Mountain and coastal rescue teams keep telling us that their small drones run flat before they've searched one valley, and that they have no runway for anything bigger. I want us to sell them a rescue drone that goes straight up and down like a multicopter and searches on a wing. Think 60 a year. It's a mid-priced machine: the teams buy from public budgets, so we can't carry expensive tooling, but it has to be repairable and dependable.

It should search for 40 minutes at 25 m/s, plus 4 minutes of hovering for take-off and landing, with lift of at least 1.6 times its weight for gusts. Ready to fly it mustn't exceed 25 kg, because the permits get much harder above that. Keep the span under 4 m. Taken apart for a van, no piece may be longer than 2.3 m, and two people should have it ready in 20 minutes with hand tools. Our chargers and spare packs are all 12-cell, 44.4 V, so stay with that.

The operator needs live zoom and thermal pictures and the distance to a target up to 1 km away. The view has to turn all the way round without unwinding, and reach from 15 degrees above the horizon to straight down. It lands on rough grass, so stones 30 mm high mustn't touch the camera, and it has to stand on a 10 degree slope. Expect rain and -10 to 40 °C. The crew must be able to cut drive power by hand at the aircraft and by radio.

## Design

## Hover and search pull in opposite directions

My mass sum comes to about 28.7 kg, over the 25 kg limit. I size for the heavier figure, 280 N, and return to it in the check.

| Case | Working | Result |
|---|---|---|
| Hover, each of four rotors | 280 / 4 | 70 N |
| Hover power, 660 mm rotors | 70 N × 9.1 m/s induced / 0.6 × 4 | 4.3 kW, 96 A |
| Search at 25 m/s, lift/drag of 9 assumed, and 3 N more for the turret's long neck and the legs | (280 / 9 + 3) × 25 / 0.6 | 1.4 kW |
| Hard landing on two feet | 3 × 280 / 2 | 420 N a foot |

The wing earns its place. Even at 25 kg the aircraft needs 3.5 kW to hover, against 1.3 kW on the wing, so searching on the lift rotors would empty the same battery in less than half the time.

Tilting the lift rotors forwards would save the pusher. But their 10 inch pitch at 5,200 rpm advances only 22 m/s, so they would hardly pull at 25 m/s. I keep four fixed lift rotors and add a pusher with 16 inch pitch, which advances 32.5 m/s at 4,800 rpm.

## Two packs

One pack for both jobs would need high-current cells throughout. At the lift pack's 159 Wh/kg, the 1,776 Wh would weigh 11.2 kg. A 10 Ah high-current pack for lift and a 30 Ah lithium-ion pack for cruise weigh 7.9 kg. Both are 44.4 V. They lie side by side ahead of the wing to balance pusher and tail.

## Booms carry the rotors and the tail

Two booms 1,320 mm apart each carry a rotor ahead of the wing and one behind it. The pusher's tips pass the rear rotors' circles by about 46 mm.

Each boom is a 45 × 1 mm aluminium tube. Full thrust of 130 N, 573 mm from the pylon's sleeve, gives 74.5 N m / 1,488 mm³ = 50 MPa.

The tubes are rolled 5 degrees so that the rotors lean outboard. A newton of thrust change then adds 0.062 N m of yaw to the 0.034 N m from propeller torque, for 0.4% of lift.

For the tail I weigh two fins with a tailplane against an inverted V. The V needs two surfaces instead of three, and still ties the boom ends together.

## A wing that bends on one tube and twists on another

The span is 3.5 m and the area 1.0 m². The main joiner is a 30/26 mm carbon tube right through the pod. A 3 g gust puts 420 N on each half at about 0.74 m: 311 N m / 1,155 mm³ = 269 MPa, before relief from the wing's own weight. The outer spar telescopes 240 mm into it.

One rotor at full thrust with its partner idle twists the inner wing by 130 N × 0.714 m = 93 N m. A round spar in slide fits can't hold that, so a rectangular carbon tube, 80 × 35 × 1 mm, takes it to the root. Shear is 17 MPa and twist about 0.6 degrees. Its axis lies within 2 mm of the rotors' midpoint, and it is also the cable conduit.

Each boom hangs on two M5 bolts 187 mm apart. The same case pulls one with at most 435 N.

## Drives

| Axis | Needed | Available |
|---|---|---|
| Lift rotor | 2.4 N m hover | 4.2 N m peak, 70 N × 4.2 / 2.4 = 122 N |
| Pusher | 1.2 kW / 503 rad/s = 2.4 N m | 3 N m rated |
| Aileron | 14 N × 30 mm = 0.4 N m | 1 N m rated, 2.5 peak |
| Ruddervator | 17 N × 38 mm = 0.6 N m | 1 N m rated, 2.5 peak |
| Gimbal pan | 4.4 N wind × 10 mm = 0.04 N m | 0.2 N m rated |
| Gimbal tilt | 4.4 N wind × 10 mm = 0.04 N m | 0.1 N m rated |

The strength sums keep a safer 130 N. The surface loads assume full dynamic pressure at 25 m/s. Servo arms and horns are both 30 mm, so torque passes one to one. Surfaces turn on 2 mm steel wires in polymer bushes.

## A steady camera that comes off in one piece

Zoom, thermal camera and laser ranger share a 172 mm ball. Pan runs through a slip ring, so it never unwinds. Tilt runs from 20 degrees up to 110 down. The ball hangs on a long neck: with 70 mm less, the pod's nose would hide the thermal and laser views ahead above about 10 degrees up. The legs are longer by as much. Together that costs 100 mm × 70 mm × 383 Pa × 1.1 = 3 N of drag. Four gel dampers of 2.5 N/mm under 1.5 kg give 13 Hz, well below the rotors' 63 to 87 Hz. The turret stands on its own belly hatch and comes off with four screws.

## Legs

Each leg is a 12 × 1.5 mm tube sloping 47 degrees. The hard landing gives 420 N × 188 mm / 116 mm³ = 680 MPa. Aluminium would yield; 42CrMo4, hardened to a yield strength of 900 MPa, holds. Its cross screw lies on the neutral axis.

## Materials for 60 a year

Carbon sandwich would be lighter, but needs a mould and hand lay-up for every shell. For now I accept the mass and pay for one mould, the pod's.

| Pieces | Material | Process | What it asks |
|---|---|---|---|
| Pod | PA6 | rotational moulding, then routing | even 3 mm wall, fittings bonded in |
| Wing, tail, hatches, pylons, gimbal shells | PA12 | powder sintering, paint | short panels, powder outlets |
| Frames, floor, trays | birch plywood | laser | flat parts with tabs |
| Booms | 6061-T6 | sawn tube, drilled | fittings clamp, bond or screw on |
| Motor mounts, controller carriers | 6061-T6 | milling | compact outlines, straight holes |
| Firewall, gimbal plate, horns | 6061-T6 | laser | flat outlines |
| Legs | 42CrMo4 | bending, hardening | one bend |
| Trunnion, bearing housing, feet | 6061-T6 | turning | round profiles |
| Lock pins, pylon nuts | stainless 303 | turning | round profiles |

Motors, propellers, controllers, packs, servos, carbon tubes, cameras and radios are bought.

## Power, leads and rain

The lift pack feeds 240 A at peak through two 120 A plugs side by side, a solid-state switch and two covered bus bars. That leaves the plugs nothing for uneven sharing, so the current in each must be measured. The arming switch has one pole for each pack's switch; the autopilot opens both on a radio command. Leads lie slack at every field joint, and plugs are pushed in by hand before the panel closes over them.

Cooling air enters at the nose. A baffle turns it down and six belly holes drain its rain.

## Build and field assembly

Wing fairings, frames and leg beams are bonded to the pod first, then cradles, floor and bulkhead. The loaded trays follow through the rear top opening, then legs, pusher and turret. In the field the order is joiner, wings, booms, tail, packs, propellers. Four lock screws, four boom bolts and two tail screws hold the airframe; the front hatch takes four more and the propellers 20.

## Check against the brief

| Target | Verdict |
|---|---|
| 25 kg | Missed: about 28.7 kg estimated, the price of nylon and metal for carbon. To shed 3.7 kg and what the second lift rotors and moving the hand switch add, wing and tail must become glass-skinned foam cores, and pod and booms must get lighter too; saving and handwork have to be worked out |
| Lift 1.6 × weight | To be tested: 488 / 280 = 1.74 at peak torque, under a tenth to spare on an estimated hover torque; thrust must be measured on a stand |
| 4 min hover | To be tested: 10 Ah × 0.8 / 96 A = 5 min |
| 40 min at 25 m/s | To be tested: 1,332 Wh × 0.8 / 1.46 kW, electronics included = 44 min |
| Span under 4 m | Met: 3.5 m |
| Pieces under 2.3 m | Met: boom with cap, 2.01 m |
| Ready in 20 min | To be tested |
| 44.4 V packs | Met |
| View | Travel met: endless pan, 20 degrees up to 110 down. At 15 degrees up, the axes of the thermal and laser views pass 16 mm under the pod's nose, and their lenses need 11 mm. Picture missed in part: the nose still fills most of the thermal picture's upper half there, and legs, booms and pusher cross the view elsewhere; can the teams live with that? |
| Live zoom and thermal pictures | To be tested: both are encoded in the ball and sent by the video radio; its reach in valleys is open |
| Range to 1 km | To be tested: rated for 1,200 m, but small, dark or wet targets return less light |
| 30 mm stones | Met standing: 38 mm under the lens hoods at their lowest, about 35 mm once legs and dampers sag. Hard landings to be tested: 420 N a foot, six times the standing load, bends the legs by about 9.5 mm, and 3 g sinks the dampers by 4.5 mm. With the lenses down that would leave 38 - 14 = 24 mm, so the autopilot levels the ball before it lands, for 55 - 14 = 41 mm |
| 10 degree slope | To be tested: 180 mm to the rear feet / 470 mm height gives about 21 degrees |
| Rain, -10 to 40 °C | To be tested: hatches and ball overlap without seals, and cold packs give less, so hover and search times must be measured at -10 °C too |
| Power cut by hand and radio | Met by radio, missed by hand: either way opens both packs' switches, but the hand switch is on top of the pod, between the propellers, so while they turn the crew must use the radio. It must move to a wing tip, clear of the rotors, which takes four poles in the wing's plugs. A loose plug there must neither stop the drives in flight nor go unnoticed before it |
| 60 a year, mid price | Processes suit the volume; not costed, which must be done before release |
| Repairable, dependable | Wing panels, booms, tail and turret unscrew for exchange. Dependability missed: if one of the four lift rotors fails in hover, its diagonal partner must idle to keep the balance, and the other two would need 280 / 2 = 140 N each but give 122 N, so the aircraft falls. Each boom end needs a second motor and propeller, with its own controller. Service lives have to be worked out |

Weak spots still open:

- The pusher motor may reach about 106 °C in hot air, against 100 °C for the nylon wall behind it. So the firewall stands 4 mm off the wall on glass-epoxy spacers, with the pod's cooling air between them. Its steel screws still lead heat into the nylon, and the cowl's two nylon lugs lie on the firewall itself, just ahead of the propeller. They need glass-epoxy spacers as well, which aren't in the model yet. Before any flight, the nylon's rise at the screws and in the lugs, measured on the ground and added to 40 °C, must stay well below 100 °C. Log it on the first flights.
- If the two battery-switch plugs on the supply board were swapped, readings and stop lines would be exchanged; with the two side harnesses it would be the controls. So each of these four plugs has a key of its own, and the switches' leads are bonded in at the switches. Check both on the ground after service.
- The printed wing joints and bonded leg beams need a load test and a drop test.
- The ball hangs 224 mm below the plate on its dampers and may rock in gusts. How steady the picture stays must be tested in wind.

The model that follows doesn't have the lighter airframe, the second lift rotors, the hand switch at the wing tip or the cowl's spacers yet. All four hold up its release.

design.py (build123d, millimetres) builds the pieces and their assembly, and ends with product, the parts list, where each made piece names the folder of its shop programs. Its other words: bodies: what moves as one, the first standing still; joins: how the copies of a body hold; joints: a tree, each at 0 in the pose drawn; loops: pins that close a linkage; cables: drawn only; order: each copy with the way it comes from, and how far; show: about six seconds of the product at work; yearly: how many are made in a year; spec: the ratings, loads, sizes and flows of such a product; drives: what moves each axis; balances: it walks, flies, swims or balances. Part 1 of 5:

FILE: design.py
"""Twin-boom lift-plus-cruise rescue drone. x: span, toward the port tip; y: aft; z: up."""

import functools
import math
from bisect import bisect

from build123d import *


FIT, SLIDE = 0.2, 0.4  # play on the diameter or width of what is bonded in, and of what slides in and out
LEAD_IN, MOUTH_CONE = 0.6, 2  # the second where a panel is offered up by hand
CLEAR = {3: 3.4, 4: 4.5, 5: 5.5}  # clearance holes
INSERT = {3: 6, 4: 8, 5: 10}  # lengths of the heat-set inserts
PITCH = {3: 0.5, 4: 0.7, 5: 0.8}
PLY = 4
WASHER_M4 = (9, 4.3, 0.8)  # ISO 7089: outside, bore, thick

# ---- Pod. Rows: y, half width, belly, widest line, top, fullness above and below
POD = [(-584, 7, 407, 414, 421, 2, 2), (-572, 27, 392, 413, 439, 2.2, 2.3), (-530, 57, 367, 411, 474, 2.3, 2.9), (-440, 92, 346, 409, 516, 2.4, 3.3),
       (-300, 122, 336, 410, 553, 2.6, 3.7), (-150, 136, 332, 416, 569, 2.9, 4), (0, 138, 330, 425, 573, 3.2, 4), (240, 134, 332, 444, 570, 3.4, 4),
       (380, 122, 347, 464, 563, 3.3, 3.6), (470, 102, 384, 482, 556, 3, 3), (540, 78, 428, 492, 551, 2.7, 2.7), (602, 53, 444, 495, 546, 2.1, 2.1)]
NOSE_Y, FIREWALL_Y, POD_END_Y = POD[0][0], 540, POD[-1][0]
POD_WALL, POD_EDGE_R, WALL, GLUE_LINE = 3, 6, 1.8, 0.1  # WALL: of printed covers
FRONT_HATCH, FRONT_OPENING = [(-388, 55), (-347, 92), (-42, 92)], [(-370, 56), (-342, 86), (-60, 86)]  # y and half width of the corners
REAR_HATCH, REAR_OPENING = [(48, 93), (310, 93), (375, 79)], [(56, 79), (305, 79), (367, 66)]
HATCH_R, OPENING_R, HATCH_T, HATCH_GRIP, SHORT_INSERT_L, COWL_GAP = 20, 8, 1.6, 1.2, 4, 0.4
HATCH_LIP_T, HATCH_LIP_PLAY = 1.2, 0.5  # the lip that locates a hatch in its opening
FRONT_HATCH_SCREWS = [(s * x, y) for x, y in ((30, -379), (45, -51)) for s in (1, -1)]
REAR_HATCH_SCREWS = [(s * x, y) for x, y in ((86, 72), (80, 335)) for s in (1, -1)]
INLET, INLET_W = ((30, -414), (46, -410)), 8  # the middle and the outer end of an air inlet
BAFFLE_Y, BAFFLE_Z, DRAIN_D = -396, 470, 5  # rain that comes in with the air runs down the baffle and out of the belly
DRAINS = [*((0, y) for y in (-312, -145, -56, 240)), *((s * 46, 292) for s in (1, -1))]  # x, y; in each bay that a cradle or leg beam dams
OUTLET, OUTLET_R = [(378, 464), (328, 464), (250, 442), (204, 434), (204, 415), (284, 414)], 3.5  # y, z
PITOT_D, PITOT_OUT, PITOT_IN = 6, 48, 32
COMPASS, COMPASS_SIZE = (0, -537, 422), (22, 26, 9)  # in the nose, far from the batteries' leads
PUCK_Y, PUCK_Z, PUCK_D, PUCK_H, PUCK_LEAD_D = 8, max(row[4] for row in POD) + GLUE_LINE, 70, 24, 10
WHIP_H, WHIP_D, WHIP_TIP_D = 375, 17, 7
N_SOCKET_D, N_FLAT, N_NUT, N_PLUG_AT, N_PLUG_L = 16, 13.6, (19, 3), 3.5, 11  # N bulkhead socket 5/8-24 in a D-hole; its nut: across flats, high
WHIP_RIB = (190, 3, 19)  # long, thick, deep; under the rear hatch
FRONT_WHIP, REAR_WHIP = (0, -448, 523), (0, 243, 574)
WHIP_BASE_D, WHIP_BASE_H, WHIP_BASE_TOP_D, WHIP_HOLE_D = 46, 21, 28, 25
ARMING_SWITCH, SWITCH_SEAT_T = (0, 180, 574), 3
RANGEFINDER, RANGEFINDER_D, RANGEFINDER_H = (0, -30, 330), 24, 24  # ahead of all that the lens hoods sweep
FRAME_YS, FRAME_X, FRAME_DEPTH = (92, 176), 84, 28
CRADLE_SKIN, CRADLE_WEB, CRADLE_HALF_W, CRADLE_TONGUE_W, CRADLE_RIB_Z, POST_D = 2, 3.2, 70, 36, 358, 11
BEAM_W, BEAM_PAD_W, BEAM_FLANGE, BEAM_TURN, BEAM_BOSS_D, BEAM_SCREW_X = 18, 40, 6, 70, 38, 52

# ---- Batteries and the trays
FLOOR_Z, FLOOR_Y0, FLOOR_Y1, FLOOR_CRADLE_Y = 380, -326, -42, -296
PACK_Y, PACK_L, PACK_H, CRUISE_W, LIFT_W = -205, 210, 120, 100, 56
PACKS_W = CRUISE_W + LIFT_W
STRAP_YS, STRAP_W, STRAP_T = (-256, -170), 25, 1.2
STOP_H, STOP_TAB, STOP_TAB_X, PACK_PLAY = 20, 36, 45, 2
BULKHEAD_Y, BULKHEAD_W, PACK_PLUG_XS, PACK_PLUG_Z = -52, 152, (58, 30, -40), 528  # two plugs for lift, one for cruise
TRAY_Z, TRAY_W, TRAY_TAB = 415, 154, 60
POWER_TRAY_Y, AVIONICS_TRAY_Y = (BULKHEAD_Y + PLY, 186), (192, 434)
TRAY_TOP = TRAY_Z + PLY
TRAY_POSTS = [(s * 27, y) for y in (178, 296, 356) for s in (1, -1)]
TRAY_SLOT = (60, 50)  # cable way
SWITCH_SIZE, SWITCHES, SWITCH_EAR = (36, 56, 22), [(14, 24), (-46, 24)], 23  # lift, cruise
BUS_Y, BUS_PITCH, BUS_STEPS, BUS_SIZE, BUS_HOLES, BUS_EAR = 110, 26, (12, 28), (78, 16, 3), (-30, -8, 8, 30), 16
BUS_COVER, BUS_COVER_Y, BUS_COVER_T, BUS_COVER_POSTS = (110, 76, 42), 11, 1.2, [(19, 41), (-19, 41)]
BOARD_Y, BOARD_SIZE, BOARD_HOLES, STANDOFF_H = 243, (150, 84, 1.6), (140, 74), 8
AUTOPILOT_Y, AUTOPILOT_SIZE = 326, (45, 76, 26)
RADIO_X, RADIO_Y, VIDEO_SIZE, TELEMETRY_SIZE = 53, 326, (44, 64, 18), (34, 56, 14)
CRUISE_ESC_Y, CRUISE_ESC_SIZE, CRUISE_ESC_EAR = 396, (44, 84, 26), 27
EAR_T, BLIND_NUT = 3, (4, 3.5, 9, 0.8)  # M3: barrel across and long, flange across and thick

# ---- Plugs
XT90, XT90_NOSE, XT90_POLES = (12, 23), (8, 19), 11  # AMASS XT90 with its flange trimmed
ROUND_PLUG_D, ROUND_NOSE_D, NOSE_L, SOCKET_L, PLUG_L = 16, 12, 8, 16, 12
PLUG_GRIP, PLUG_ROOM_D = 0.04, 24  # every plug hangs on a slack lead, is pushed in by hand, and stands clear of the panel that closes over it

# ---- Wing, from its leading edge on the centre plane
WING = Pos(0, -8, 514)
ROOT_X, BREAK_X, MIDDLE_X, TIP_X, TIP_RAKE = 160, 750, 1250, 1750, 10
ROOT_CHORD, BREAK_CHORD, TIP_CHORD = 336, 316, 195
WING_FOIL = (0.16, 0.04)  # thickness and camber, NACA 4416
FAIRING = [(160, 0, 336, 0.16), (142, -2, 341, 0.162), (124, -11, 360, 0.162), (104, -26, 392, 0.154), (80, -44, 430, 0.135)]  # x, lead, chord, thickness
SKIN, TRAILING, RIB_T, END_RIB_T, WEB_T = 1.0, 1.4, 1.8, 3, 1.2
INNER_RIBS, MIDDLE_RIBS, TIP_RIBS = (280, 400, 520, 636, 684), (878, 985, 1130), (1375, 1492, 1610)
SPAR_Y, SPAR_Z, REAR_Y, REAR_Z = 80, 10, 200, 12
POWDER_HOLES = [(18, 3), (240, 10)]  # y, z; in the ribs that face each other at the root
MAIN_TUBE, REAR_TUBE, OUTER_SPAR, REAR_PIN = (30, 26), (16, 12), (25.9, 23), (14, 12)  # outside and bore
MAIN_TUBE_X, REAR_TUBE_X, OUTER_SPAR_X, REAR_PIN_X = 740, 220, (500, 1500), (690, 885)  # the joiners' ends leave room for the nylon to shrink in the cold
TUBE_CHAMFER, JOINER_RING, SLEEVE_T, PIN_SLEEVE_T, PIN_SLOT = 0.8, (38, 6), 0.9, 1.6, 1  # the ring is the main joiner's stop: across, long
WING_BOX, WING_BOX_R, WING_BOX_Y, WING_BOX_X = (80, 35, 1), 4, 142, (161, 641)  # the carbon tube that takes the boom's pitching moment to the root
BOX_COLLAR_L, BOX_COLLAR_T, BOOM_RIB_T = 14, 2, 5
FAIRING_SPIGOT_T, FAIRING_SPIGOT_X, FAIRING_SCREW_POINTS = 2.5, 109, [(22, 0), (250, 5)]
POWER_Y, SIGNAL_Y, PLUG_Z, POWER_WAY_D, SIGNAL_WAY_D = 125, 162, 12, 28, 18
LOCK_Y, LOCK_Z, LOCK_D, LOCK_IN, LOCK_OUT, LOCK_TIP_D, LOCK_TAPER_L = 42, 9, 10, 20, 26, 5, 5
LOCK_GROOVE_AT, LOCK_GROOVE_D, LOCK_GROOVE_W, LOCK_SCREW_L, LOCK_SEAT_Z, LOCK_NUT_Z = 15, 6, 4.4, 30, -5, 18
LOCK_SCREW_Y = LOCK_Y + (LOCK_GROOVE_D + CLEAR[4]) / 2  # the screw is a cotter: it lies across the pin's groove, and runs into a lock nut

# ---- Control surfaces, along their hinge from the linkage
AILERON_HINGE, AILERON_LINK_X, AILERON_SPAN, AILERON_LUGS, AILERON_WIRE = 0.76, 1060, (-60, 532), (100, 330), (-68, 662)
RUDDER_HINGE, RUDDER_LINK_S, RUDDER_SPAN, RUDDER_LUGS, RUDDER_WIRE = 0.7, 366, (-256, 334), (-60, 110), (-358, 342)
AILERON_THROW, RUDDER_THROW = 20, 25
AILERON_BAY_TILT, RUDDER_BAY_TILT = 4.5, 2
HINGE_WIRE_D, HINGE_HOLE_D, LUG_W, LUG_R, COVE_GAP, SURFACE_SKIN = 2, 2.4, 8, 4.5, 0.8, 0.9
HINGE_BUSH, BUSH_GRIP, LUG_PLAY = (3.5, 2.05, 3), 0.04, 0.4  # the bush: outside, bore, long
LINK_L, HORN_R, HORN_T, HORN_TANG = 80, 30, 3, (4, 22, 3)  # tang: front, rear, top
SERVO_X, SERVO_SIZE, SERVO_AXIS_AT, SERVO_LUG_T = 6, (32, 35, 15), 10, 2
SERVO_SCREWS = [(22, -LINK_L - SERVO_AXIS_AT - 5), (22, -LINK_L - SERVO_AXIS_AT + SERVO_SIZE[1] + 5)]
SERVO_LEAD, BAY_WALLS_X = (-LINK_L + 18, 3), (-15, 55)
COVER_AT, COVER_SIZE, COVER_SEAT_Z, COVER_HOLES = (20, -73), (68, 78, 1.5), -8.5, (58, 68)
BALL_W, BALL_D, LINK_SHANK, LINK_ROD_GAP = 7, 5.4, 17, 8

# ---- Booms, from their axis under the wing's leading edge
BOOM_X, BOOM_Z, BOOM_D, BOOM_WALL, BOOM_Y0, BOOM_Y1 = 660, 432, 45, 1, -650, 1350
BOOM_BORE = BOOM_D - 2 * BOOM_WALL
BOOM_ROLL, CLOCK_PIN, CLOCK_PIN_YS = 5, (3, 6), (218, 230)  # each tube is pinned with its rotors leaning outboard, so that their thrust helps to yaw; port, starboard
SLEEVE_D, SLEEVE_Y0, SLEEVE_Y1, COLLAR_L, COLLAR_WALL, CUFF_L = 55, 10, 440, 70, 1.5, 260
COLLAR_SPIGOT, CUFF_WALL = 15, 1
PYLON_TOP, PYLON_W, PYLON_Y0, PYLON_TOP_Y1, PYLON_FOOT_Y1, PYLON_WALL = 64, 36, 14, 288, 430, 1.2
PYLON_BOLT_YS, PYLON_BOLT_SEAT, PYLON_BOLT_L, PYLON_WINDOW = (37, 224), 104, 50, (26, 72, 8)  # the window: wide, long, radius
PYLON_BUSH_D, PYLON_BUSH_BORE, PYLON_FLANGE, PYLON_NUT_L, PYLON_PILOT = 10, 6, (16, 2), 18, 4  # each bolt clamps its bush on its nut, metal to metal
PYLON_BUSH_L = PYLON_BOLT_SEAT - PYLON_TOP - PYLON_PILOT
KEY_PIN, KEY_AT, KEY_IN = (5, 28), (9, 50), 12  # stands in the pylon's outboard hole, so that a boom fits its own wing only
CAP_L, CAP_SPIGOT, CAP_FACE_D = 8, 12, 40
ROTOR_YS = (-578, 850)
MOUNT_TOP, MOUNT_BOTTOM, MOUNT_R, MOUNT_END_R, MOUNT_SCREW_Y, MOUNT_WEB, MOUNT_COUNTERBORE, MOUNT_BORE = 26, 14, 26, 9, 51, 3, 8.5, 22
MOTOR_LEAD_Y, LEAD_HOLE_D, BUSH_BORE, BUSH_L = 29, 14, 12, 14  # a bush passes 4 mm bullet plugs
MOTOR_D, MOTOR_BASE_D, MOTOR_BASE_T, MOTOR_PCD, PROP_PCD = 87, 76, 6, 36, 23  # four M4, four M3
LIFT_BELL_H, LIFT_MOTOR_H, PUSHER_BELL_H, PUSHER_MOTOR_H = 26, 29, 46, 72
HUB_D, LIFT_HUB_H, PUSHER_HUB_H, PROP_PLATE_D, PROP_PLATE_T = 40, 12, 22, 34, 2
# Blade rows: radius, chord, thickness, angle
LIFT_BLADE = [(15, 24, 9, 0), (46, 36, 7, 12), (85, 57, 5.5, 22), (130, 60, 4.5, 17), (200, 50, 3.4, 11.5), (270, 36, 2.4, 8.5), (312, 23, 1.8, 7.5), (330, 8, 1.2, 7)]
PUSHER_BLADE = [(15, 24, 18, 8), (55, 36, 14, 24), (105, 50, 10, 30), (160, 52, 8, 22), (230, 43, 6, 16), (300, 30, 4, 12), (342, 20, 3, 11), (360, 9, 2, 10)]
BLADE_CAMBER = 0.04
LIFT_ESC_SIZE, LIFT_ESC_Y = (28, 70, 16), -14
CARRIER_W, CARRIER_L, CARRIER_Z, PRONG_X, PRONG_Z, PRONG_HOLE = 28, 116, 14, 7, 17, (3, 8)  # the prongs of a setting rod push and clock the carrier
NUT_M4, NUT_SEAT_R = (7, 5), 15  # ISO 10511: across flats, high
END_PLUG_L, TAIL_SCREW_Y, END_SCREW_YS, PILOT_D = 40, 1325, (BOOM_Y0 + CAP_SPIGOT / 2, 1250), 2.3

# ---- Pusher
PUSHER_Z, PUSHER_ANGLE, FIREWALL_T = 495, 24, 3
FIREWALL_SPACER = (10, 4.3, 4)  # outside, bore, long; keeps the motor's heat off the nylon
FIREWALL_SCREW_X, FIREWALL_SCREW_Z, FIREWALL_BLOCK = 54, 24, (12, 60, 10)
FIREWALL_SCREWS = [(sx * FIREWALL_SCREW_X, sz * FIREWALL_SCREW_Z) for sx in (1, -1) for sz in (1, -1)]
VENT_ROW_X, VENT_ROW_Z, VENT_PAIR_X, VENT_PAIR_Z = -33, 33, 18, 27
MOTOR_VENTS = [(VENT_ROW_X, 0), (VENT_PAIR_X, VENT_PAIR_Z), (VENT_PAIR_X, -VENT_PAIR_Z)]  # under the three air holes of the motor's base
COWL_VENTS = [(VENT_ROW_X, VENT_ROW_Z), (VENT_ROW_X, -VENT_ROW_Z)]  # beside the base, for the air that passes between bell and cowl
FIREWALL_VENTS, FIREWALL_VENT_D = [(0, MOTOR_LEAD_Y), *MOTOR_VENTS, *COWL_VENTS], 16  # the first is the way of the motor's leads
COWL_SCREW_POINTS, COWL_LUG_T = [(48, 0), (-48, 0)], 3

# ---- Tail, from the apex down along the port panel
TAIL_Y, TAIL_CHORD, TAIL_FOIL, TAIL_SLOPE = 1280, 250, (0.1, 0), 35
TAIL_L = BOOM_X / math.cos(math.radians(TAIL_SLOPE))
APEX_Z = BOOM_Z + BOOM_X * math.tan(math.radians(TAIL_SLOPE))
TAIL_SPLIT, TAIL_RIBS, TAIL_ROOT_RIBS = 520, (90, 205, 320, 440), (620, 720)
TAIL_SPAR, TAIL_SPAR_Y, TAIL_SPAR_S = (16, 14), 45, (40, 770)
SOCKET_D, SOCKET_Y0, SOCKET_TAPER_Y, SOCKET_Y1, SOCKET_TIP_D = 52, 1262, 1410, 1534, 10
TAIL_SCREW_SEAT, TAIL_LEAD_Y = 24.5, 135
APEX_YS, APEX_W, APEX_T, APEX_R, APEX_LEG, APEX_SCREW_S, APEX_SCREW_SEAT = (78, 128), 20, 4, 4, 60, 36, 5

# ---- Legs, from the middle of a foot
FOOT_X, FOOT_YS, LEG_SPLAY, LEG_SLOPE = 295, (-155, 305), 10, 47
LEG_D, LEG_WALL, KNEE_Z, KNEE_R, LEG_FOOT_Z = 12, 1.5, 120, 48, 10
KNEE_SLEEVE_D, KNEE_SLEEVE_S = 15, 20
LEG_BORE, BORE_CHAMFER, LEG_SCREW_HOLE = 12.2, 0.4, 3.2
LEG_SOCKET_D, LEG_SOCKET_S, LEG_SOCKET_L, LEG_GRIP, LEG_SCREW_AT = 20, 275, 68, 54, 7  # from the knee
FOOT_D, FOOT_RIM, FOOT_NECK_D, FOOT_H, PAD_D, PAD_T = 46, 4, 17, 28, 42, 2

# ---- Gimbal, from the ball's centre, looking along -y
BALL_Y, BALL_Z, BALL_R, BALL_WALL, BALL_HALF_W, BALL_SPLIT_Y = 110, 141, 86, 2.4, 48, -34  # so low that the upper lenses see past the nose at 15 degrees up
PAN_ANGLE, TILT_ANGLE, TILT_UP, TILT_DOWN = 15, 25, 20, 110
ARM_X, ARM_T, YOKE_R, YOKE_HALF_W, YOKE_SHOULDER_X, NECK_D, NECK_TOP, NECK_FLANGE = 50, 6, 98, 29, 62, 52, 200, 4
NECK_HOLE_D, NECK_PILOT_L, SLIP_BUSH_D = NECK_D + 14, 3, 10  # the hole leaves room for the airstream to push the turret aft on its dampers
CHEEK_X, CHEEK_SCREW_Y = ARM_X + ARM_T, 40
YOKE_CHANNEL = [(18, 92), (42, 83.5), (53.5, 75.5), (57.5, 64), (60, 52)]  # x, z
PAN_MOTOR, TILT_MOTOR = (63, 24, 13, 38, 30), (47, 22, 7, 28, 20)  # across, high, bore, hole circles of stator and rotor
BEARING_6804, TRUNNION_FLANGE, TRUNNION_PILOT_D, TRUNNION_BORE, TRUNNION_PCD = (20, 32, 7), (44, 3), 23, 12, 34
HOUSING_D, HOUSING_L, HOUSING_LIP_D, WEIGHT_D, WEIGHT_T, WEIGHT_SEAT = 37, 9, 29, 45, 14, 74
BALL_SCREWS = [(sx * 41, sz * 58) for sx in (1, -1) for sz in (1, -1)]
HOOD_Y, ZOOM_Z, ZOOM_HOOD_D, ZOOM_WINDOW_D, ZOOM_LENS_D = -80, -26, 78, 60, 41
UPPER_X, UPPER_Z, UPPER_HOOD_D, UPPER_WINDOW_D, UPPER_LENS_D, WINDOW_T = 18, 36, 40, 28, 22, 2
ZOOM_BODY, ZOOM_SCREW_YS, SHELF_T, UPPER_BODY = (44, -50, 20), (-22, -2), 3, (28, -54, -30)  # side, front, back
PROCESSOR_SIZE = (42, 42, 14)
DAMPER_D, DAMPER_H, DAMPER_PITCH, GIMBAL_PLATE = 15, 15, 90, (106, 2)
GIMBAL_OPENING, GIMBAL_HATCH, GIMBAL_HATCH_HOLES, GIMBAL_HATCH_GRIP, GIMBAL_RIM_Z = 112, (142, 124, 2.4), (126, 90), 2, 342  # the whole turret comes out on this hatch
GIMBAL_PLATE_Z = BALL_Z + NECK_TOP + PAN_MOTOR[1]
GIMBAL_BOARD_X, GIMBAL_BOARD_SIZE, SLIP_RING = 38, (26, 50, 9), (12.4, 20, 7)

UP = (Align.CENTER, Align.CENTER, Align.MIN)
DOWN = (Align.CENTER, Align.CENTER, Align.MAX)


# ================================================================ Frames and plain bodies

def spot(point, z_dir=(0, 0, 1), x_dir=None):
    return Plane(point, x_dir=x_dir, z_dir=z_dir).location


def twin(place, symmetric="x"):
    """The starboard place of a port copy whose shape is mirrored in, or symmetric about, that axis of its own."""
    plane = Plane(place)
    origin, x, z = (Vector(-v.X, v.Y, v.Z) for v in (plane.origin, plane.x_dir, plane.z_dir))
    return spot(origin, -z if symmetric == "z" else z, -x if symmetric == "x" else x)


def both(places, symmetric="x"):
    return [*places, *(twin(place, symmetric) for place in places)]


def circle_of(pcd, count=4, start=45):
    return [(pcd / 2 * math.cos(a), pcd / 2 * math.sin(a)) for a in (math.radians(start + 360 / count * k) for k in range(count))]


def corners(width, length):
    return [(sx * width / 2, sy * length / 2) for sx in (1, -1) for sy in (1, -1)]


def block(x=(-2000, 2000), y=(-2000, 2000), z=(-1000, 1000)):
    return Solid.make_box(x[1] - x[0], y[1] - y[0], z[1] - z[0], Plane((x[0], y[0], z[0])))


def rod(start, end, d):
    way = Vector(end) - Vector(start)
    return Solid.make_cylinder(d / 2, way.length, Plane(start, z_dir=way))


def turned(profile, place=Location()):
    """A body of revolution about the place's z; profile: (radius, z)."""
    return place * Solid.revolve(Face(Wire.make_polygon([(r, 0, z) for r, z in profile])), 360, Axis.Z)


def seat(place, d, depth, lead_in=LEAD_IN):
    """A bore down the place's z, with a lead-in at its mouth."""
    r = d / 2
    return turned([(0, 0.5), (r + lead_in + 0.5, 0.5), (r, -lead_in), (r, -depth), (0, -depth)], place)


def post(place, d, low, high):
    return place * rod((0, 0, low), (0, 0, high), d)


def insert_hole(place, m):
    return post(place, m + 1, -INSERT[m] - 1.5, 0.01)


def screw_way(place, m, grip, head_d, head_room=30):
    """Clearance hole and counterbore for a screw whose head bears at the place."""
    return turned([(0, head_room), (head_d / 2, head_room), (head_d / 2, 0), (CLEAR[m] / 2, 0), (CLEAR[m] / 2, -grip - 0.01), (0, -grip - 0.01)], place)


def nut_trap(place, mouth):
    """A slot for an M4 lock nut under the place, open along y as far as the mouth, and the screw's hole."""
    half, closed = (NUT_M4[0] + FIT) / 2, -math.copysign(0.6 * NUT_M4[0], mouth)
    return [place * block((-half, half), sorted((closed, mouth)), (-NUT_M4[1] - FIT, 0)), post(place, CLEAR[4], -9, 9)]


def power_pocket(place, depth):
    return place * block((-(XT90[0] + FIT) / 2, (XT90[0] + FIT) / 2), (-(XT90[1] + FIT) / 2, (XT90[1] + FIT) / 2), (-depth, 1))


def signal_pocket(place, depth):
    return seat(place, ROUND_PLUG_D + FIT, depth)


def starboard(port_piece):
    with BuildPart() as piece:
        add(mirror(port_piece, Plane.YZ, mode=Mode.PRIVATE))
    return piece.part


# ================================================================ Outer shapes

def pod_row(y):
    """The pod's row at y, on curves through the given rows that never overshoot them."""
    runs = [math.sqrt(row[0] - NOSE_Y + 1) for row in POD]
    run = math.sqrt(y - NOSE_Y + 1)
    k = min(max(bisect(runs, run) - 1, 0), len(POD) - 2)
    rates = [[(v - u) / (s1 - s0) for u, v in zip(a, b)] for a, b, s0, s1 in zip(POD, POD[1:], runs, runs[1:])]
    slopes = [rates[0], *([2 * p * q / (p + q) if p * q > 0 else 0 for p, q in zip(a, b)] for a, b in zip(rates, rates[1:])), rates[-1]]
    h = runs[k + 1] - runs[k]
    t = (run - runs[k]) / h
    return [(1 + 2 * t) * (1 - t) ** 2 * a + t * (1 - t) ** 2 * h * p + t * t * (3 - 2 * t) * b + t * t * (t - 1) * h * q
            for a, b, p, q in zip(POD[k], POD[k + 1], slopes[k], slopes[k + 1])][1:]


def pod_top(x, y):
    half, _, mid, top, full, _ = pod_row(y)
    return mid + (top - mid) * (1 - abs(x / half) ** full) ** (1 / full)


def on_pod(x, y):
    """A place on the pod's back, with z square to the skin."""
    return spot((x, y, pod_top(x, y)), (pod_top(x - 0.5, y) - pod_top(x + 0.5, y), pod_top(x, y - 0.5) - pod_top(x, y + 0.5), 1))


def pod_belly(x, y):
    half, belly, mid, _, _, full = pod_row(y)
    return mid + (belly - mid) * (1 - abs(x / half) ** full) ** (1 / full)


def on_belly(x, y):
    return spot((x, y, pod_belly(x, y)), (pod_belly(x + 0.5, y) - pod_belly(x - 0.5, y), pod_belly(x, y + 0.5) - pod_belly(x, y - 0.5), -1))


def pod_flank(y, z):
    half, belly, mid, top, full_above, full_below = pod_row(y)
    high, full = (top - mid, full_above) if z > mid else (belly - mid, full_below)
    return half * (1 - ((z - mid) / high) ** full) ** (1 / full)


def on_flank(y, z):
    return spot((pod_flank(y, z), y, z), (1, pod_flank(y - 0.5, z) - pod_flank(y + 0.5, z), pod_flank(y, z - 0.5) - pod_flank(y, z + 0.5)))


def pod_point(y, turn):
    """On the skin, so far round the section from the port flank."""
    half, belly, mid, top, full_above, full_below = pod_row(y)
    c, s = math.cos(turn), math.sin(turn)
    high, full = (top - mid, full_above) if s > 0 else (mid - belly, full_below)
    r = (abs(c) ** full + abs(s) ** full) ** (-1 / full)
    return Vector(half * c * r, y, mid + high * s * r)


def pod_section(y, wall=0.0):
    """The skin's section or, with a wall, the one that lies so deep under the skin."""
    def point(turn):
        skin = pod_point(y, turn)
        normal = (pod_point(y + 1, turn) - skin).cross(pod_point(y, turn + 1e-4) - pod_point(y, turn - 1e-4)).normalized()
        outward = Vector(normal.X, 0, normal.Z)
        return skin - outward * wall / outward.length ** 2

    step, edges = math.pi / 12, []
    for side in (1, -1):
        points = [point(side * k * step) for k in range(13)]
        rise = (points[6].Z - points[0].Z) * step
        edges.append(Edge.make_spline(points, [Vector(0, 0, rise), Vector(0, 0, -rise)], parameters=list(range(13)), scale=False))
    return Wire(edges)


@functools.cache
def pod(wall=0.0):
    """The pod's outer body or, with a wall, the room in it. Sections crowd toward the ends."""
    start, end = NOSE_Y + abs(wall), POD_END_Y + (3 if wall else 0)
    return Solid.make_loft([pod_section(start + (end - start) * (0.08 * u + 0.92 * math.sin(u * math.pi / 2) ** 2), wall) for u in (k / 27 for k in range(28))])


def pod_zone(wall, y0, y1):
    return pod(wall) & block(y=(y0, y1))


def camber(f, chord, foil):
    return foil[1] * chord * ((0.8 * f - f * f) / 0.16 if f < 0.4 else (0.2 + 0.8 * f - f * f) / 0.36)


def half_thickness(f, chord, foil, trailing=TRAILING):
    return 5 * foil[0] * chord * (0.2969 * f ** 0.5 - 0.126 * f - 0.3516 * f ** 2 + 0.2843 * f ** 3 - 0.1036 * f ** 4) + trailing / 2 * f


def aerofoil(x, chord, foil, wall=0.0, lead=0.0, trailing=TRAILING):
    """A NACA four-digit section across x or, with a wall, the room in it."""
    def point(u):
        return Vector(x, lead + chord * u * u, camber(u * u, chord, foil) + math.copysign(half_thickness(u * u, chord, foil, trailing), u))

    steps = [(0.975 if wall else 1) * k / 12 for k in range(12, -13, -1)]
    points = [point(u) + (point(u + 0.001) - point(u - 0.001)).normalized().cross(Vector(1, 0, 0)) * wall for u in steps]
    return Wire([Edge.make_spline(points, parameters=list(range(25))), Edge.make_line(points[-1], points[0])])


def wing_chord(x):
    if x <= BREAK_X:
        return ROOT_CHORD + (BREAK_CHORD - ROOT_CHORD) * (x - ROOT_X) / (BREAK_X - ROOT_X)
    return BREAK_CHORD + (TIP_CHORD - BREAK_CHORD) * (x - BREAK_X) / (TIP_X - BREAK_X)


def wing_body(x0, x1, wall=0.0):
    return Solid.make_loft([aerofoil(x, wing_chord(x), WING_FOIL, wall) for x in (x0, x1)], ruled=True)


def tail_body(s0, s1, wall=0.0):
    return Solid.make_loft([aerofoil(s, TAIL_CHORD, TAIL_FOIL, wall) for s in (s0, s1)], ruled=True)


def aileron_hinge(x):
    return Vector(x, AILERON_HINGE * wing_chord(x), camber(AILERON_HINGE, wing_chord(x), WING_FOIL))


def aileron_size(along):
    """Nose radius and chord behind the hinge."""
    chord = wing_chord(AILERON_LINK_X + along * AILERON_WAY.X)
    return half_thickness(AILERON_HINGE, chord, WING_FOIL), (1 - AILERON_HINGE) * chord


def rudder_size(along):
    return half_thickness(RUDDER_HINGE, TAIL_CHORD, TAIL_FOIL), (1 - RUDDER_HINGE) * TAIL_CHORD


# ================================================================ Places

TAIL = Pos(0, TAIL_Y, APEX_Z) * Rot(0, TAIL_SLOPE, 0)
BOOM = Pos(BOOM_X, 0, BOOM_Z)
TUBE = BOOM * Rot(0, BOOM_ROLL, 0)
BOOM_IN_WING, BOOM_IN_TAIL = WING.inverse() * BOOM, TAIL.inverse() * TUBE
AFT, FORE = Rot(-90, 0, 0), Rot(90, 0, 0)  # turn z aft or forward
OVER = Rot(0, 180, 0)
PUSHER = Pos(0, FIREWALL_Y, PUSHER_Z) * AFT  # on the pod's end wall
FIREWALL = PUSHER * Pos(0, 0, FIREWALL_SPACER[2])
PAN = Pos(0, BALL_Y, BALL_Z) * Rot(0, 0, PAN_ANGLE)
TILT = PAN * Rot(TILT_ANGLE, 0, 0)
PORT, STARBOARD = Rot(0, 90, 0), Rot(0, -90, 0)  # turn z to port or to starboard

AILERON_WAY = (aileron_hinge(TIP_X) - aileron_hinge(BREAK_X)).normalized()
AILERON_LEVEL = spot(aileron_hinge(AILERON_LINK_X), AILERON_WAY.cross(Vector(0, 1, 0)), AILERON_WAY)
AILERON_DROOP = math.degrees(math.atan(camber(AILERON_HINGE, 1, WING_FOIL) / (1 - AILERON_HINGE)))
AILERON, AILERON_BAY = AILERON_LEVEL * Rot(-AILERON_DROOP, 0, 0), AILERON_LEVEL * Rot(AILERON_BAY_TILT, 0, 0)
RUDDER = Pos(RUDDER_LINK_S, RUDDER_HINGE * TAIL_CHORD, 0)
RUDDER_BAY = RUDDER * Rot(RUDDER_BAY_TILT, 0, 0)
SURFACES, BAYS = [WING * AILERON, TAIL * RUDDER], [WING * AILERON_BAY, TAIL * RUDDER_BAY]
ARMS = [Location((bay * Pos(0, -LINK_L, 0)).position, surface.orientation) for bay, surface in zip(BAYS, SURFACES)]  # parallel to the horns
LINK_ENDS = [[end * Pos(-BALL_W / 2, 0, -HORN_R) for end in pair] for pair in zip(ARMS, SURFACES)]
EYES = [Location(end.position, (bay * Rot(0, 0, turn)).orientation) for bay, ends in zip(BAYS, LINK_ENDS) for end, turn in zip(ends, (0, 180))]
COVER_SCREWS = [Pos(COVER_AT[0] + x, COVER_AT[1] + y, COVER_SEAT_Z) * OVER for x, y in corners(*COVER_HOLES)]

LEGS = [Pos(side * FOOT_X, y, 0) * Rot(0, 0, 90 - side * (90 - way * LEG_SPLAY)) for y, way in zip(FOOT_YS, (-1, 1)) for side in (1, -1)]
THIGH = Pos(0, 0, KNEE_Z) * Rot(0, LEG_SLOPE - 90, 0)  # z runs up the leg
LEG_SOCKETS = [leg * THIGH * Pos(0, 0, LEG_SOCKET_S) for leg in LEGS]
BEAM_YS = [(socket * Pos(0, 0, LEG_SOCKET_L * 0.7)).position.Y for socket in LEG_SOCKETS[::2]]
BEAM_SEATS = [on_belly(side * BEAM_SCREW_X, y) for y in BEAM_YS for side in (1, -1)]
FAIRING_SEATS = [on_flank(WING.position.Y + y, WING.position.Z + z) for y, z in FAIRING_SCREW_POINTS]
BEAM_INSERTS, FAIRING_INSERTS = [place * Pos(0, 0, -POD_WALL - 2 * GLUE_LINE) for place in BEAM_SEATS], [place * Pos(0, 0, 2 * GLUE_LINE) * OVER for place in FAIRING_SEATS]
GIMBAL_SEATS = [Pos(x, BALL_Y + y, pod_belly(x, BALL_Y + y) - GLUE_LINE) * OVER for x, y in corners(*GIMBAL_HATCH_HOLES)]
GIMBAL_INSERTS = [place * OVER * Pos(0, 0, POD_WALL + CRADLE_SKIN + INSERT[4]) for place in GIMBAL_SEATS]  # set from above, so that the load seats them
MOUNTS = [TUBE * Pos(0, y, 0) for y in ROTOR_YS]
HATCH_SEATS = [on_pod(x, y) * Pos(0, 0, GLUE_LINE) for x, y in FRONT_HATCH_SCREWS + REAR_HATCH_SCREWS]
DAMPERS = [Pos(x, BALL_Y + y, GIMBAL_PLATE_Z - DAMPER_H) for x, y in corners(DAMPER_PITCH, DAMPER_PITCH)]
BUS_BARS = [Pos(0, BUS_PITCH * k, step) * Rot(0, 0, 180 * k) for k, step in enumerate(BUS_STEPS)]
BUS = Pos(0, BUS_Y, TRAY_TOP)
CRUISE_ESC = Pos(0, CRUISE_ESC_Y, TRAY_TOP) * Rot(0, 0, 90)
TRAY_BOLTS = [*((x + s * SWITCH_EAR, y + s * 16) for x, y in SWITCHES for s in (1, -1)), *((s * 25, BUS_Y - BUS_EAR) for s in (1, -1)),
              *((s * 25, CRUISE_ESC_Y + CRUISE_ESC_EAR) for s in (1, -1))]
STANDOFFS = [(x, BOARD_Y + y) for x, y in corners(*BOARD_HOLES)]
STOP_YS = [PACK_Y + s * ((PACK_L + PLY) / 2 + PACK_PLAY) for s in (-1, 1)]
APEX_PLATES = [Pos(0, TAIL_Y + y, APEX_Z) for y in APEX_YS]
APEX_SCREWS = [Pos(APEX_SCREW_S, y, -APEX_SCREW_SEAT) * OVER for y in APEX_YS]
PYLON_BOLTS = [Pos(0, y, PYLON_BOLT_SEAT) for y in PYLON_BOLT_YS]
PYLON_NUTS = [Pos(0, y, PYLON_TOP + PYLON_PILOT - PYLON_NUT_L) * OVER for y in PYLON_BOLT_YS]
PYLON_KEY = Pos(*KEY_AT, PYLON_TOP)
CLOCK_PINS = [Rot(0, side * BOOM_ROLL, 0) * Pos(0, y, -SLEEVE_D / 2) for side, y in zip((1, -1), CLOCK_PIN_YS)]
PYLON_POWER, PYLON_SIGNAL = (Pos(0, WING.position.Y + y, PYLON_TOP) for y in (POWER_Y, SIGNAL_Y))
TAIL_SCREW = Pos(0, TAIL_SCREW_Y, -TAIL_SCREW_SEAT) * OVER
CHEEK_SCREWS = [Pos(0, y, 0) for y in (CHEEK_SCREW_Y, -CHEEK_SCREW_Y)]
CHEEKS = [Rot(0, 0, turn) * Pos(CHEEK_X, 0, 0) * PORT for turn in (0, 180)]  # motor side, bearing side


def wing_face(x, y, z, way=1):
    """A place on a panel's end rib, with z outboard (1) or inboard (-1)."""
    return Pos(x, y, z) * (PORT if way > 0 else STARBOARD)


def lock_screw(x):
    return Pos(x - LOCK_GROOVE_AT, LOCK_SCREW_Y, LOCK_SEAT_Z) * OVER


def lock_nut_seat(x):
    """With y toward the rib's face."""
    return lock_screw(x) * Pos(0, 0, LOCK_SEAT_Z - LOCK_NUT_Z) * Rot(0, 0, 90)


# ================================================================ Pod

def hatch_outline(rows, radius):
    with BuildSketch() as outline:
        Polygon(*((half, y) for y, half in rows), *((-half, y) for y, half in rows[::-1]), align=None)
        fillet(outline.vertices(), radius)
    return outline.sketch.face()


def from_above(face):
    return Solid.extrude(Pos(0, 0, 470) * face, (0, 0, 130))


def hollow(room, kept):
    """What is taken out of a body: the room less the frames, ribs and bosses that stay."""
    return room - kept


def pod_moulding(wall=0.0):
    """The pod up to the firewall or, with a wall, the room in it."""
    with BuildPart() as body:
        add(pod_zone(wall, NOSE_Y - 1, FIREWALL_Y - wall))
        fillet(body.faces().sort_by(Axis.Y)[-1].edges(), POD_EDGE_R - wall)
    return body.part


def inlet_outlines():
    with BuildSketch() as inlets:
        for side in (1, -1):
            SlotCenterPoint(*((side * x, y) for x, y in INLET), INLET_W)
    return inlets.sketch.faces()


FAIRING_SPIGOTS = [(SPAR_Y, SPAR_Z, MAIN_TUBE[0] + 2 * FAIRING_SPIGOT_T), (REAR_Y, REAR_Z, REAR_TUBE[0] + 2 * FAIRING_SPIGOT_T)]  # y, z, diameter


def side_openings():
    """In y and z: the cooling air's outlet, the seats of the fairing's spigots, and the ways of the wing's cables."""
    with BuildSketch() as openings:
        Polygon(*OUTLET, align=None)
        fillet(openings.vertices(), OUTLET_R)
        for y, z, d in (*((y, z, d + SLIDE) for y, z, d in FAIRING_SPIGOTS), (POWER_Y, PLUG_Z, POWER_WAY_D), (SIGNAL_Y, PLUG_Z, SIGNAL_WAY_D)):
            with Locations((WING.position.Y + y, WING.position.Z + z)):
                Circle(d / 2)
    return openings.sketch.faces()


def gimbal_opening(inset=0.0):
    with BuildSketch() as opening:
        with Locations((0, BALL_Y)):
            RectangleRounded(GIMBAL_OPENING - 2 * inset, GIMBAL_OPENING - 2 * inset, OPENING_R - inset)
    return opening.sketch.face()


def belly_openings():
    with BuildSketch() as openings:
        add(gimbal_opening())
        with Locations(RANGEFINDER[:2]):
            Circle((RANGEFINDER_D + 1) / 2)
    return openings.sketch.faces()


def from_below(face, top=350):
    return Solid.extrude(Pos(0, 0, top) * face, (0, 0, -30))


def pod_holes():
    """Place (z outward), diameter and depth of each drilled hole."""
    end_wall = [(PUSHER * Pos(x, y), d, 12) for points, d in ((FIREWALL_SCREWS, CLEAR[4]), (FIREWALL_VENTS, FIREWALL_VENT_D), (circle_of(MOTOR_PCD), 9)) for x, y in points]
    return [*((place, 4, 7) for place in HATCH_SEATS), (Pos(*FRONT_WHIP), WHIP_HOLE_D, 30), (Pos(0, PUCK_Y, PUCK_Z), PUCK_LEAD_D, 9), *end_wall,
            (Pos(0, NOSE_Y, POD[0][3]) * FORE, PITOT_D + FIT, 10), *((place * OVER, LEG_SOCKET_D + 0.5, LEG_SOCKET_L) for place in LEG_SOCKETS),
            *((place, CLEAR[4], 7) for place in (*both(FAIRING_SEATS), *BEAM_SEATS, *GIMBAL_SEATS)), *((on_belly(x, y), DRAIN_D, 7) for x, y in DRAINS)]


def make_pod():
    with BuildPart() as shell:
        add(pod_moulding())
        add(pod_moulding(POD_WALL), mode=Mode.SUBTRACT)
        add([from_above(face) for face in (hatch_outline(FRONT_OPENING, OPENING_R), hatch_outline(REAR_OPENING, OPENING_R), *inlet_outlines())], mode=Mode.SUBTRACT)
        add([Solid.extrude(Plane.YZ.offset(side * 90) * face, (side * 60, 0, 0)) for face in side_openings() for side in (1, -1)], mode=Mode.SUBTRACT)
        add([from_below(face) for face in belly_openings()], mode=Mode.SUBTRACT)
        add([post(place, d, -depth, 0.5) for place, d, depth in pod_holes()], mode=Mode.SUBTRACT)
    return shell.part


def make_firewall_block():
    with BuildPart() as backing:
        with BuildSketch():
            SlotOverall(FIREWALL_BLOCK[1], FIREWALL_BLOCK[0], 90)
        extrude(amount=-FIREWALL_BLOCK[2])
        with Locations((0, FIREWALL_SCREW_Z), (0, -FIREWALL_SCREW_Z)):
            Hole(2.5)
    return backing.part


def make_wing_fairing():
    """Blends the wing into the pod, and carries the joiners, the lock and the sockets. The pod hangs on its two spigots."""
    flank, ring = WING.inverse(), wing_face(ROOT_X, SPAR_Y, SPAR_Z)
    kept = [*(rod((80, y, z), (ROOT_X, y, z), d + 2) for y, z, d in FAIRING_SPIGOTS), post(ring, JOINER_RING[0] + 5, -JOINER_RING[1] - 3, 0),
            *(block(y=(y - 2, y + 2)) for y in (SPAR_Y, REAR_Y)), *receiver_blocks(ROOT_X, POWER_Y - 15), *(post(flank * place, POST_D, -INSERT[4] - 3, 0) for place in FAIRING_INSERTS),
            flank * pod(-CRADLE_SKIN - GLUE_LINE)]
    ways = [rod((80, y, PLUG_Z), (ROOT_X - 11, y, PLUG_Z), d) for y, d in ((POWER_Y, POWER_WAY_D), (SIGNAL_Y, SIGNAL_WAY_D))]
    with BuildPart() as fairing:
        add(Solid.make_loft([aerofoil(x, chord, (thick, WING_FOIL[1] * ROOT_CHORD / chord), lead=lead) for x, lead, chord, thick in FAIRING]))
        add(flank * pod(-GLUE_LINE), mode=Mode.SUBTRACT)
        add(hollow(Solid.make_loft([aerofoil(x, ROOT_CHORD, WING_FOIL, WALL) for x in (90, ROOT_X - 4)], ruled=True), kept), mode=Mode.SUBTRACT)
        add([rod((FAIRING_SPIGOT_X, y, z), (ROOT_X - 10, y, z), d) for y, z, d in FAIRING_SPIGOTS])
        add([seat(ring, MAIN_TUBE[0] + SLIDE, 80), seat(ring, JOINER_RING[0] + 1, JOINER_RING[1] + FIT), seat(wing_face(ROOT_X, REAR_Y, REAR_Z), REAR_TUBE[0] + FIT, 80),
             *receiver_cuts(ROOT_X), power_pocket(wing_face(ROOT_X, POWER_Y, PLUG_Z), SOCKET_L), *ways, *(insert_hole(flank * place * Pos(0, 0, FIT), 4) for place in FAIRING_INSERTS)], mode=Mode.SUBTRACT)
        add([post(wing_face(ROOT_X, y, z), 8, -6, 1) for y, z in POWDER_HOLES], mode=Mode.SUBTRACT)
    return fairing.part


def belly_pad(x, y):
    """The foot by which a fitting is bonded into the pod"""
    return block(x, y, (200, FLOOR_Z)) - pod(POD_WALL + GLUE_LINE + CRADLE_SKIN)


def bonded_in(solids):
    return (solids[0] + solids[1:]) & pod(POD_WALL + GLUE_LINE)


def leg_beam(y, sockets, inserts):
    """Joins a pair of leg sockets across the belly, and ends in the flanks, where its glue works in shear; two screws through the belly back the glue up"""
    pockets = [block((-46, 46), sorted((y + side * CRADLE_WEB / 2, y + side * BEAM_W)), (342, FLOOR_Z - BEAM_FLANGE)) for side in (1, -1)]
    bosses = [post(socket, BEAM_BOSS_D, 0, LEG_SOCKET_L + 3) & block(z=(200, FLOOR_Z - 0.5)) for socket in sockets]
    with BuildPart() as beam:
        add(bonded_in([block((-150, 150), (y - BEAM_W / 2, y + BEAM_W / 2), (200, FLOOR_Z)) - pockets, belly_pad((-150, 150), (y - BEAM_PAD_W / 2, y + BEAM_PAD_W / 2)), *bosses]))
        add([*(post(socket, LEG_SOCKET_D + FIT, -20, LEG_SOCKET_L) for socket in sockets), *(insert_hole(place * Pos(0, 0, FIT), 4) for place in inserts)], mode=Mode.SUBTRACT)
    return beam.part


def make_front_leg_beam():
    return leg_beam(BEAM_YS[0], LEG_SOCKETS[:2], BEAM_INSERTS[:2])


def make_rear_leg_beam():
    return leg_beam(BEAM_YS[1], LEG_SOCKETS[2:], BEAM_INSERTS[2:])


def make_pitot_block():
    """Backs the nose, so that the pitot has a long seat, and carries the compass; its cone clears the nylon that gathers there in moulding"""
    axis, bed = Pos(0, NOSE_Y, POD[0][3]) * AFT, POD_WALL + GLUE_LINE
    with BuildPart() as backing:
        add(Solid.make_loft([pod_section(NOSE_Y + bed, bed + 1), pod_section(NOSE_Y + 10, bed + GLUE_LINE)], ruled=True))
        add(post(axis, PITOT_D + 8, 6, PITOT_IN - 4))
        add(Pos(*COMPASS) * block((-COMPASS_SIZE[0] / 2, COMPASS_SIZE[0] / 2), (-COMPASS_SIZE[1] - 4, COMPASS_SIZE[1] / 2), (-CRADLE_WEB, 0)))
        add(post(axis, PITOT_D + FIT, 0, PITOT_IN), mode=Mode.SUBTRACT)
    return backing.part

def make_floor_cradle():
    y, half = FLOOR_CRADLE_Y, PACKS_W / 2 - 6
    with BuildPart() as cradle:
        add(bonded_in([block((-half, half), (y - CRADLE_WEB / 2, y + CRADLE_WEB / 2), (200, FLOOR_Z)), belly_pad((-half, half), (y - 9, y + 9)),
                       block((-half, half), (y - 7, y + 7), (FLOOR_Z - CRADLE_SKIN, FLOOR_Z))]))
        add([rod((x, y - 5, 360), (x, y + 5, 360), 14) for x in (-32, 0, 32)], mode=Mode.SUBTRACT)
    return cradle.part


def tray_posts(points):
    """Posts in pairs, each pair with a web between"""
    return [*(post(Pos(x, y, 0), POST_D, 200, TRAY_Z) for x, y in points), *(block((-x, x), (y - CRADLE_WEB / 2, y + CRADLE_WEB / 2), (200, TRAY_Z - 25)) for x, y in points[::2])]


def keel(front, back):
    return block((-CRADLE_WEB / 2, CRADLE_WEB / 2), (front, back), (200, CRADLE_RIB_Z))


def make_gimbal_cradle():
    """Stiffens the belly's opening with a coaming, and carries the rangefinder on its tongue"""
    posts, sensor, front = TRAY_POSTS[:2], Pos(*RANGEFINDER), BALL_Y - CRADLE_HALF_W
    with BuildPart() as cradle:
        add(bonded_in([belly_pad((-CRADLE_HALF_W, CRADLE_HALF_W), (RANGEFINDER[1] - CRADLE_TONGUE_W / 2, posts[0][1] + 10)), *tray_posts(posts),
                       *(post(place, POST_D, -30, 0) for place in GIMBAL_INSERTS), post(sensor, RANGEFINDER_D + 5, 0, 16),
                       from_below(gimbal_opening(-CRADLE_WEB), CRADLE_RIB_Z), keel(RANGEFINDER[1] + RANGEFINDER_D / 2 + 1, BALL_Y)]))
        add([block(sorted((side * CRADLE_TONGUE_W / 2, side * 100)), (-100, front)) for side in (1, -1)], mode=Mode.SUBTRACT)
        add([from_below(gimbal_opening(), CRADLE_RIB_Z + 1), post(sensor, RANGEFINDER_D + FIT, -5, 17)], mode=Mode.SUBTRACT)
        add([*(insert_hole(Pos(x, y, TRAY_Z), 3) for x, y in posts), *(screw_way(place * Pos(0, 0, -INSERT[4]), 4, 5, 5) for place in GIMBAL_INSERTS)], mode=Mode.SUBTRACT)
    return cradle.part


def make_gimbal_hatch():
    """Closes the belly round the gimbal's neck. Its rim locates it and joins the dampers' posts"""
    width, length, thick = GIMBAL_HATCH
    feet = [plate(tuple(place.position)[:2], DAMPER_D + 5, DAMPER_D + 5, 3, 320, GIMBAL_RIM_Z + 1) for place in DAMPERS]
    rim = from_below(gimbal_opening(HATCH_LIP_PLAY), GIMBAL_RIM_Z) - hollow(from_below(gimbal_opening(HATCH_LIP_PLAY + WALL)), feet)
    with BuildPart() as lid:
        add(plate((0, BALL_Y), width, length, OPENING_R + 4, 320, 360) & pod(-GLUE_LINE - thick))
        add(hollow(pod(-GLUE_LINE), [rim, *(post(place, DAMPER_D, -10, 0) for place in DAMPERS)]), mode=Mode.SUBTRACT)
        add([post(Pos(0, BALL_Y, 320), NECK_HOLE_D, 0, 30), *(post(place, 5, -11.5, 0.01) for place in DAMPERS),
             *(screw_way(place * Pos(0, 0, GIMBAL_HATCH_GRIP), 4, thick + 1, 8.4, 2) for place in GIMBAL_SEATS)], mode=Mode.SUBTRACT)
    return lid.part


def make_tray_cradle():
    posts = TRAY_POSTS[2:]
    with BuildPart() as cradle:
        add(bonded_in([belly_pad((-40, 40), (posts[0][1] - 7, posts[-1][1] + 9)), *tray_posts(posts), keel(posts[0][1], posts[-1][1])]))
        add([insert_hole(Pos(x, y, TRAY_Z), 3) for x, y in posts], mode=Mode.SUBTRACT)
    return cradle.part


def flat_section(y, wall):
    """The room in the pod at y, laid into the sketch plane."""
    return Plane.XZ.offset(-y).to_local_coords(Face(pod_section(y, wall)))


def side_frame(y):
    """Stiffens the pod's flank beside a joiner"""
    outer, inner = (flat_section(y + PLY / 2, wall) for wall in (POD_WALL + GLUE_LINE, FRAME_DEPTH))
    with BuildPart() as frame:
        with BuildSketch():
            add(outer)
            add(inner, mode=Mode.SUBTRACT)
            with Locations((FRAME_X, 0)):
                Rectangle(100, 600, align=(Align.MIN, Align.MIN), mode=Mode.INTERSECT)
        extrude(amount=PLY / 2, both=True)
    return frame.part


def make_front_frame():
    return side_frame(FRAME_YS[0])


def make_rear_frame():
    return side_frame(FRAME_YS[1])


def hatch(rows, opening, seats, pads=(), ribs=()):
    outside, inside = (from_above(Face(hatch_outline(opening, OPENING_R).outer_wire().offset_2d(-inset))) for inset in (HATCH_LIP_PLAY, HATCH_LIP_PLAY + HATCH_LIP_T))
    lip = outside - inside - pod(POD_WALL + GLUE_LINE + CRADLE_SKIN)
    with BuildPart() as lid:
        add(pod(-GLUE_LINE - HATCH_T) & from_above(hatch_outline(rows, HATCH_R)))
        add(pod(-GLUE_LINE), mode=Mode.SUBTRACT)
        for rib in (lip, *ribs):
            add(rib & pod(-GLUE_LINE - HATCH_T / 2))
        for place, d, thick, bore in pads:  # flat seats for what stands on the hatch
            add(post(place, d, -thick, 0))
            add(bore, mode=Mode.SUBTRACT)
        add([screw_way(place * Pos(0, 0, HATCH_GRIP), 3, HATCH_T + 1, 6.4, 2) for place in seats], mode=Mode.SUBTRACT)
    return lid.part


def d_hole(place):
    """The seat of an N socket, whose flat keeps it from turning."""
    return post(place, N_SOCKET_D + FIT, -WHIP_BASE_H - 1, 1) & place * block(y=(-N_SOCKET_D, N_FLAT - (N_SOCKET_D - FIT) / 2))


def make_front_hatch():
    return hatch(FRONT_HATCH, FRONT_OPENING, HATCH_SEATS[:4])


def make_rear_hatch():
    (length, thick, deep), whip, switch = WHIP_RIB, Pos(*REAR_WHIP), Pos(*ARMING_SWITCH)
    ribs = [whip * Rot(0, 0, turn) * block((-length / 2, length / 2), (-thick / 2, thick / 2), (-deep, 0)) for turn in (45, -45)]
    return hatch(REAR_HATCH, REAR_OPENING, HATCH_SEATS[4:], [(whip, 26, WHIP_BASE_H, d_hole(whip)), (switch, 18, SWITCH_SEAT_T, post(switch, 6 + FIT, -SWITCH_SEAT_T - 5, 1))], ribs)


def make_cowl():
    lugs = [FIREWALL * block(sorted((x - math.copysign(3.8, x), 2 * x)), (-7, 7), (FIREWALL_T, FIREWALL_T + COWL_LUG_T)) for x, _ in COWL_SCREW_POINTS]
    with BuildPart() as cowl:
        add(pod_zone(0, FIREWALL_Y + COWL_GAP, POD_END_Y + 1))
        add(hollow(pod_zone(WALL, FIREWALL_Y - 1, POD_END_Y + 5), lugs), mode=Mode.SUBTRACT)
        add([screw_way(FIREWALL * Pos(x, y, FIREWALL_T + COWL_LUG_T), 3, COWL_LUG_T, 6, 2) for x, y in COWL_SCREW_POINTS], mode=Mode.SUBTRACT)
    return cowl.part


def make_firewall():
    with BuildPart() as wall:
        with BuildSketch() as outline:
            Polygon((68, -22), (68, 22), (40, 47), (-40, 47), (-68, 22), (-68, -22), (-40, -45), (40, -45), align=None)
            fillet(outline.vertices(), 14)
            Circle(9, mode=Mode.SUBTRACT)
            with Locations(FIREWALL_VENTS[0]):
                Circle(LEAD_HOLE_D / 2, mode=Mode.SUBTRACT)
            with Locations(*FIREWALL_VENTS[1:]):
                Circle(FIREWALL_VENT_D / 2, mode=Mode.SUBTRACT)
            with Locations(*circle_of(MOTOR_PCD), *FIREWALL_SCREWS):
                Circle(CLEAR[4] / 2, mode=Mode.SUBTRACT)
        extrude(amount=FIREWALL_T)
        with Locations(*((x, y, FIREWALL_T) for x, y in COWL_SCREW_POINTS)):
            Hole(1.5)  # M3
    return wall.part


def make_main_bulkhead():
    """Stands between floor and roof, and holds the batteries' sockets and the power tray's tab."""
    with BuildPart() as bulkhead:
        with BuildSketch():
            add(flat_section(BULKHEAD_Y, POD_WALL + GLUE_LINE))
            with Locations((0, FLOOR_Z + PLY)):
                Rectangle(BULKHEAD_W, 300, align=(Align.CENTER, Align.MIN), mode=Mode.INTERSECT)
            with Locations((0, 470)):
                RectangleRounded(BULKHEAD_W - 48, 64, 22, mode=Mode.SUBTRACT)
            with Locations((0, TRAY_Z + PLY / 2)):
                Rectangle(TRAY_TAB + 2 * SLIDE, PLY + SLIDE, mode=Mode.SUBTRACT)
            with Locations(*((x, PACK_PLUG_Z) for x in PACK_PLUG_XS)):
                Rectangle(XT90[1] + FIT, XT90[0] + FIT, mode=Mode.SUBTRACT)
            with Locations(*((x, pod_top(x, y) - POD_WALL) for x, y in FRONT_HATCH_SCREWS[2:])):
                Circle(6, mode=Mode.SUBTRACT)
        extrude(amount=PLY, dir=(0, 0, 1))
    return bulkhead.part


def make_inlet_baffle():
    """Hangs from the roof behind the air inlets and turns their air down"""
    with BuildPart() as baffle:
        with BuildSketch():
            add(flat_section(BAFFLE_Y, POD_WALL + GLUE_LINE))
            with Locations((0, BAFFLE_Z)):
                Rectangle(BULKHEAD_W, 100, align=(Align.CENTER, Align.MIN), mode=Mode.INTERSECT)
        extrude(amount=PLY, dir=(0, 0, 1))
    return baffle.part


def make_battery_floor():
    with BuildPart() as floor:
        with BuildSketch():
            with Locations((0, (FLOOR_Y0 + FLOOR_Y1) / 2)):
                RectangleRounded(PACKS_W, FLOOR_Y1 - FLOOR_Y0, 8)
            with Locations(*((side * STOP_TAB_X, y) for side in (1, -1) for y in STOP_YS)):
                Rectangle(STOP_TAB + FIT, PLY + FIT, mode=Mode.SUBTRACT)
            with Locations(*((x, y) for x in (-28, 50) for y in STRAP_YS)):
                Circle(15, mode=Mode.SUBTRACT)
        extrude(amount=PLY)
    return floor.part


def make_battery_stop():
    with BuildPart() as stop:
        with BuildSketch() as outline:
            Rectangle(PACKS_W - 10, STOP_H, align=(Align.CENTER, Align.MIN))
            fillet(outline.vertices().group_by(Axis.Y)[-1], 12)
            with Locations((STOP_TAB_X, 0), (-STOP_TAB_X, 0)):
                Rectangle(STOP_TAB, PLY, align=(Align.CENTER, Align.MAX))
        extrude(amount=PLY)
    return stop.part


def tray_outline(span):
    with BuildSketch() as outline:
        with Locations((0, span[0])):
            RectangleRounded(TRAY_W, span[1] - span[0], 8, align=(Align.CENTER, Align.MIN))
        for points, d in (((*TRAY_POSTS, *STANDOFFS), CLEAR[3]), (TRAY_BOLTS, BLIND_NUT[0] + FIT / 2)):  # screws' holes, blind nuts' seats
            with Locations(*(point for point in points if span[0] < point[1] < span[1])):
                Circle(d / 2, mode=Mode.SUBTRACT)
    return outline.sketch
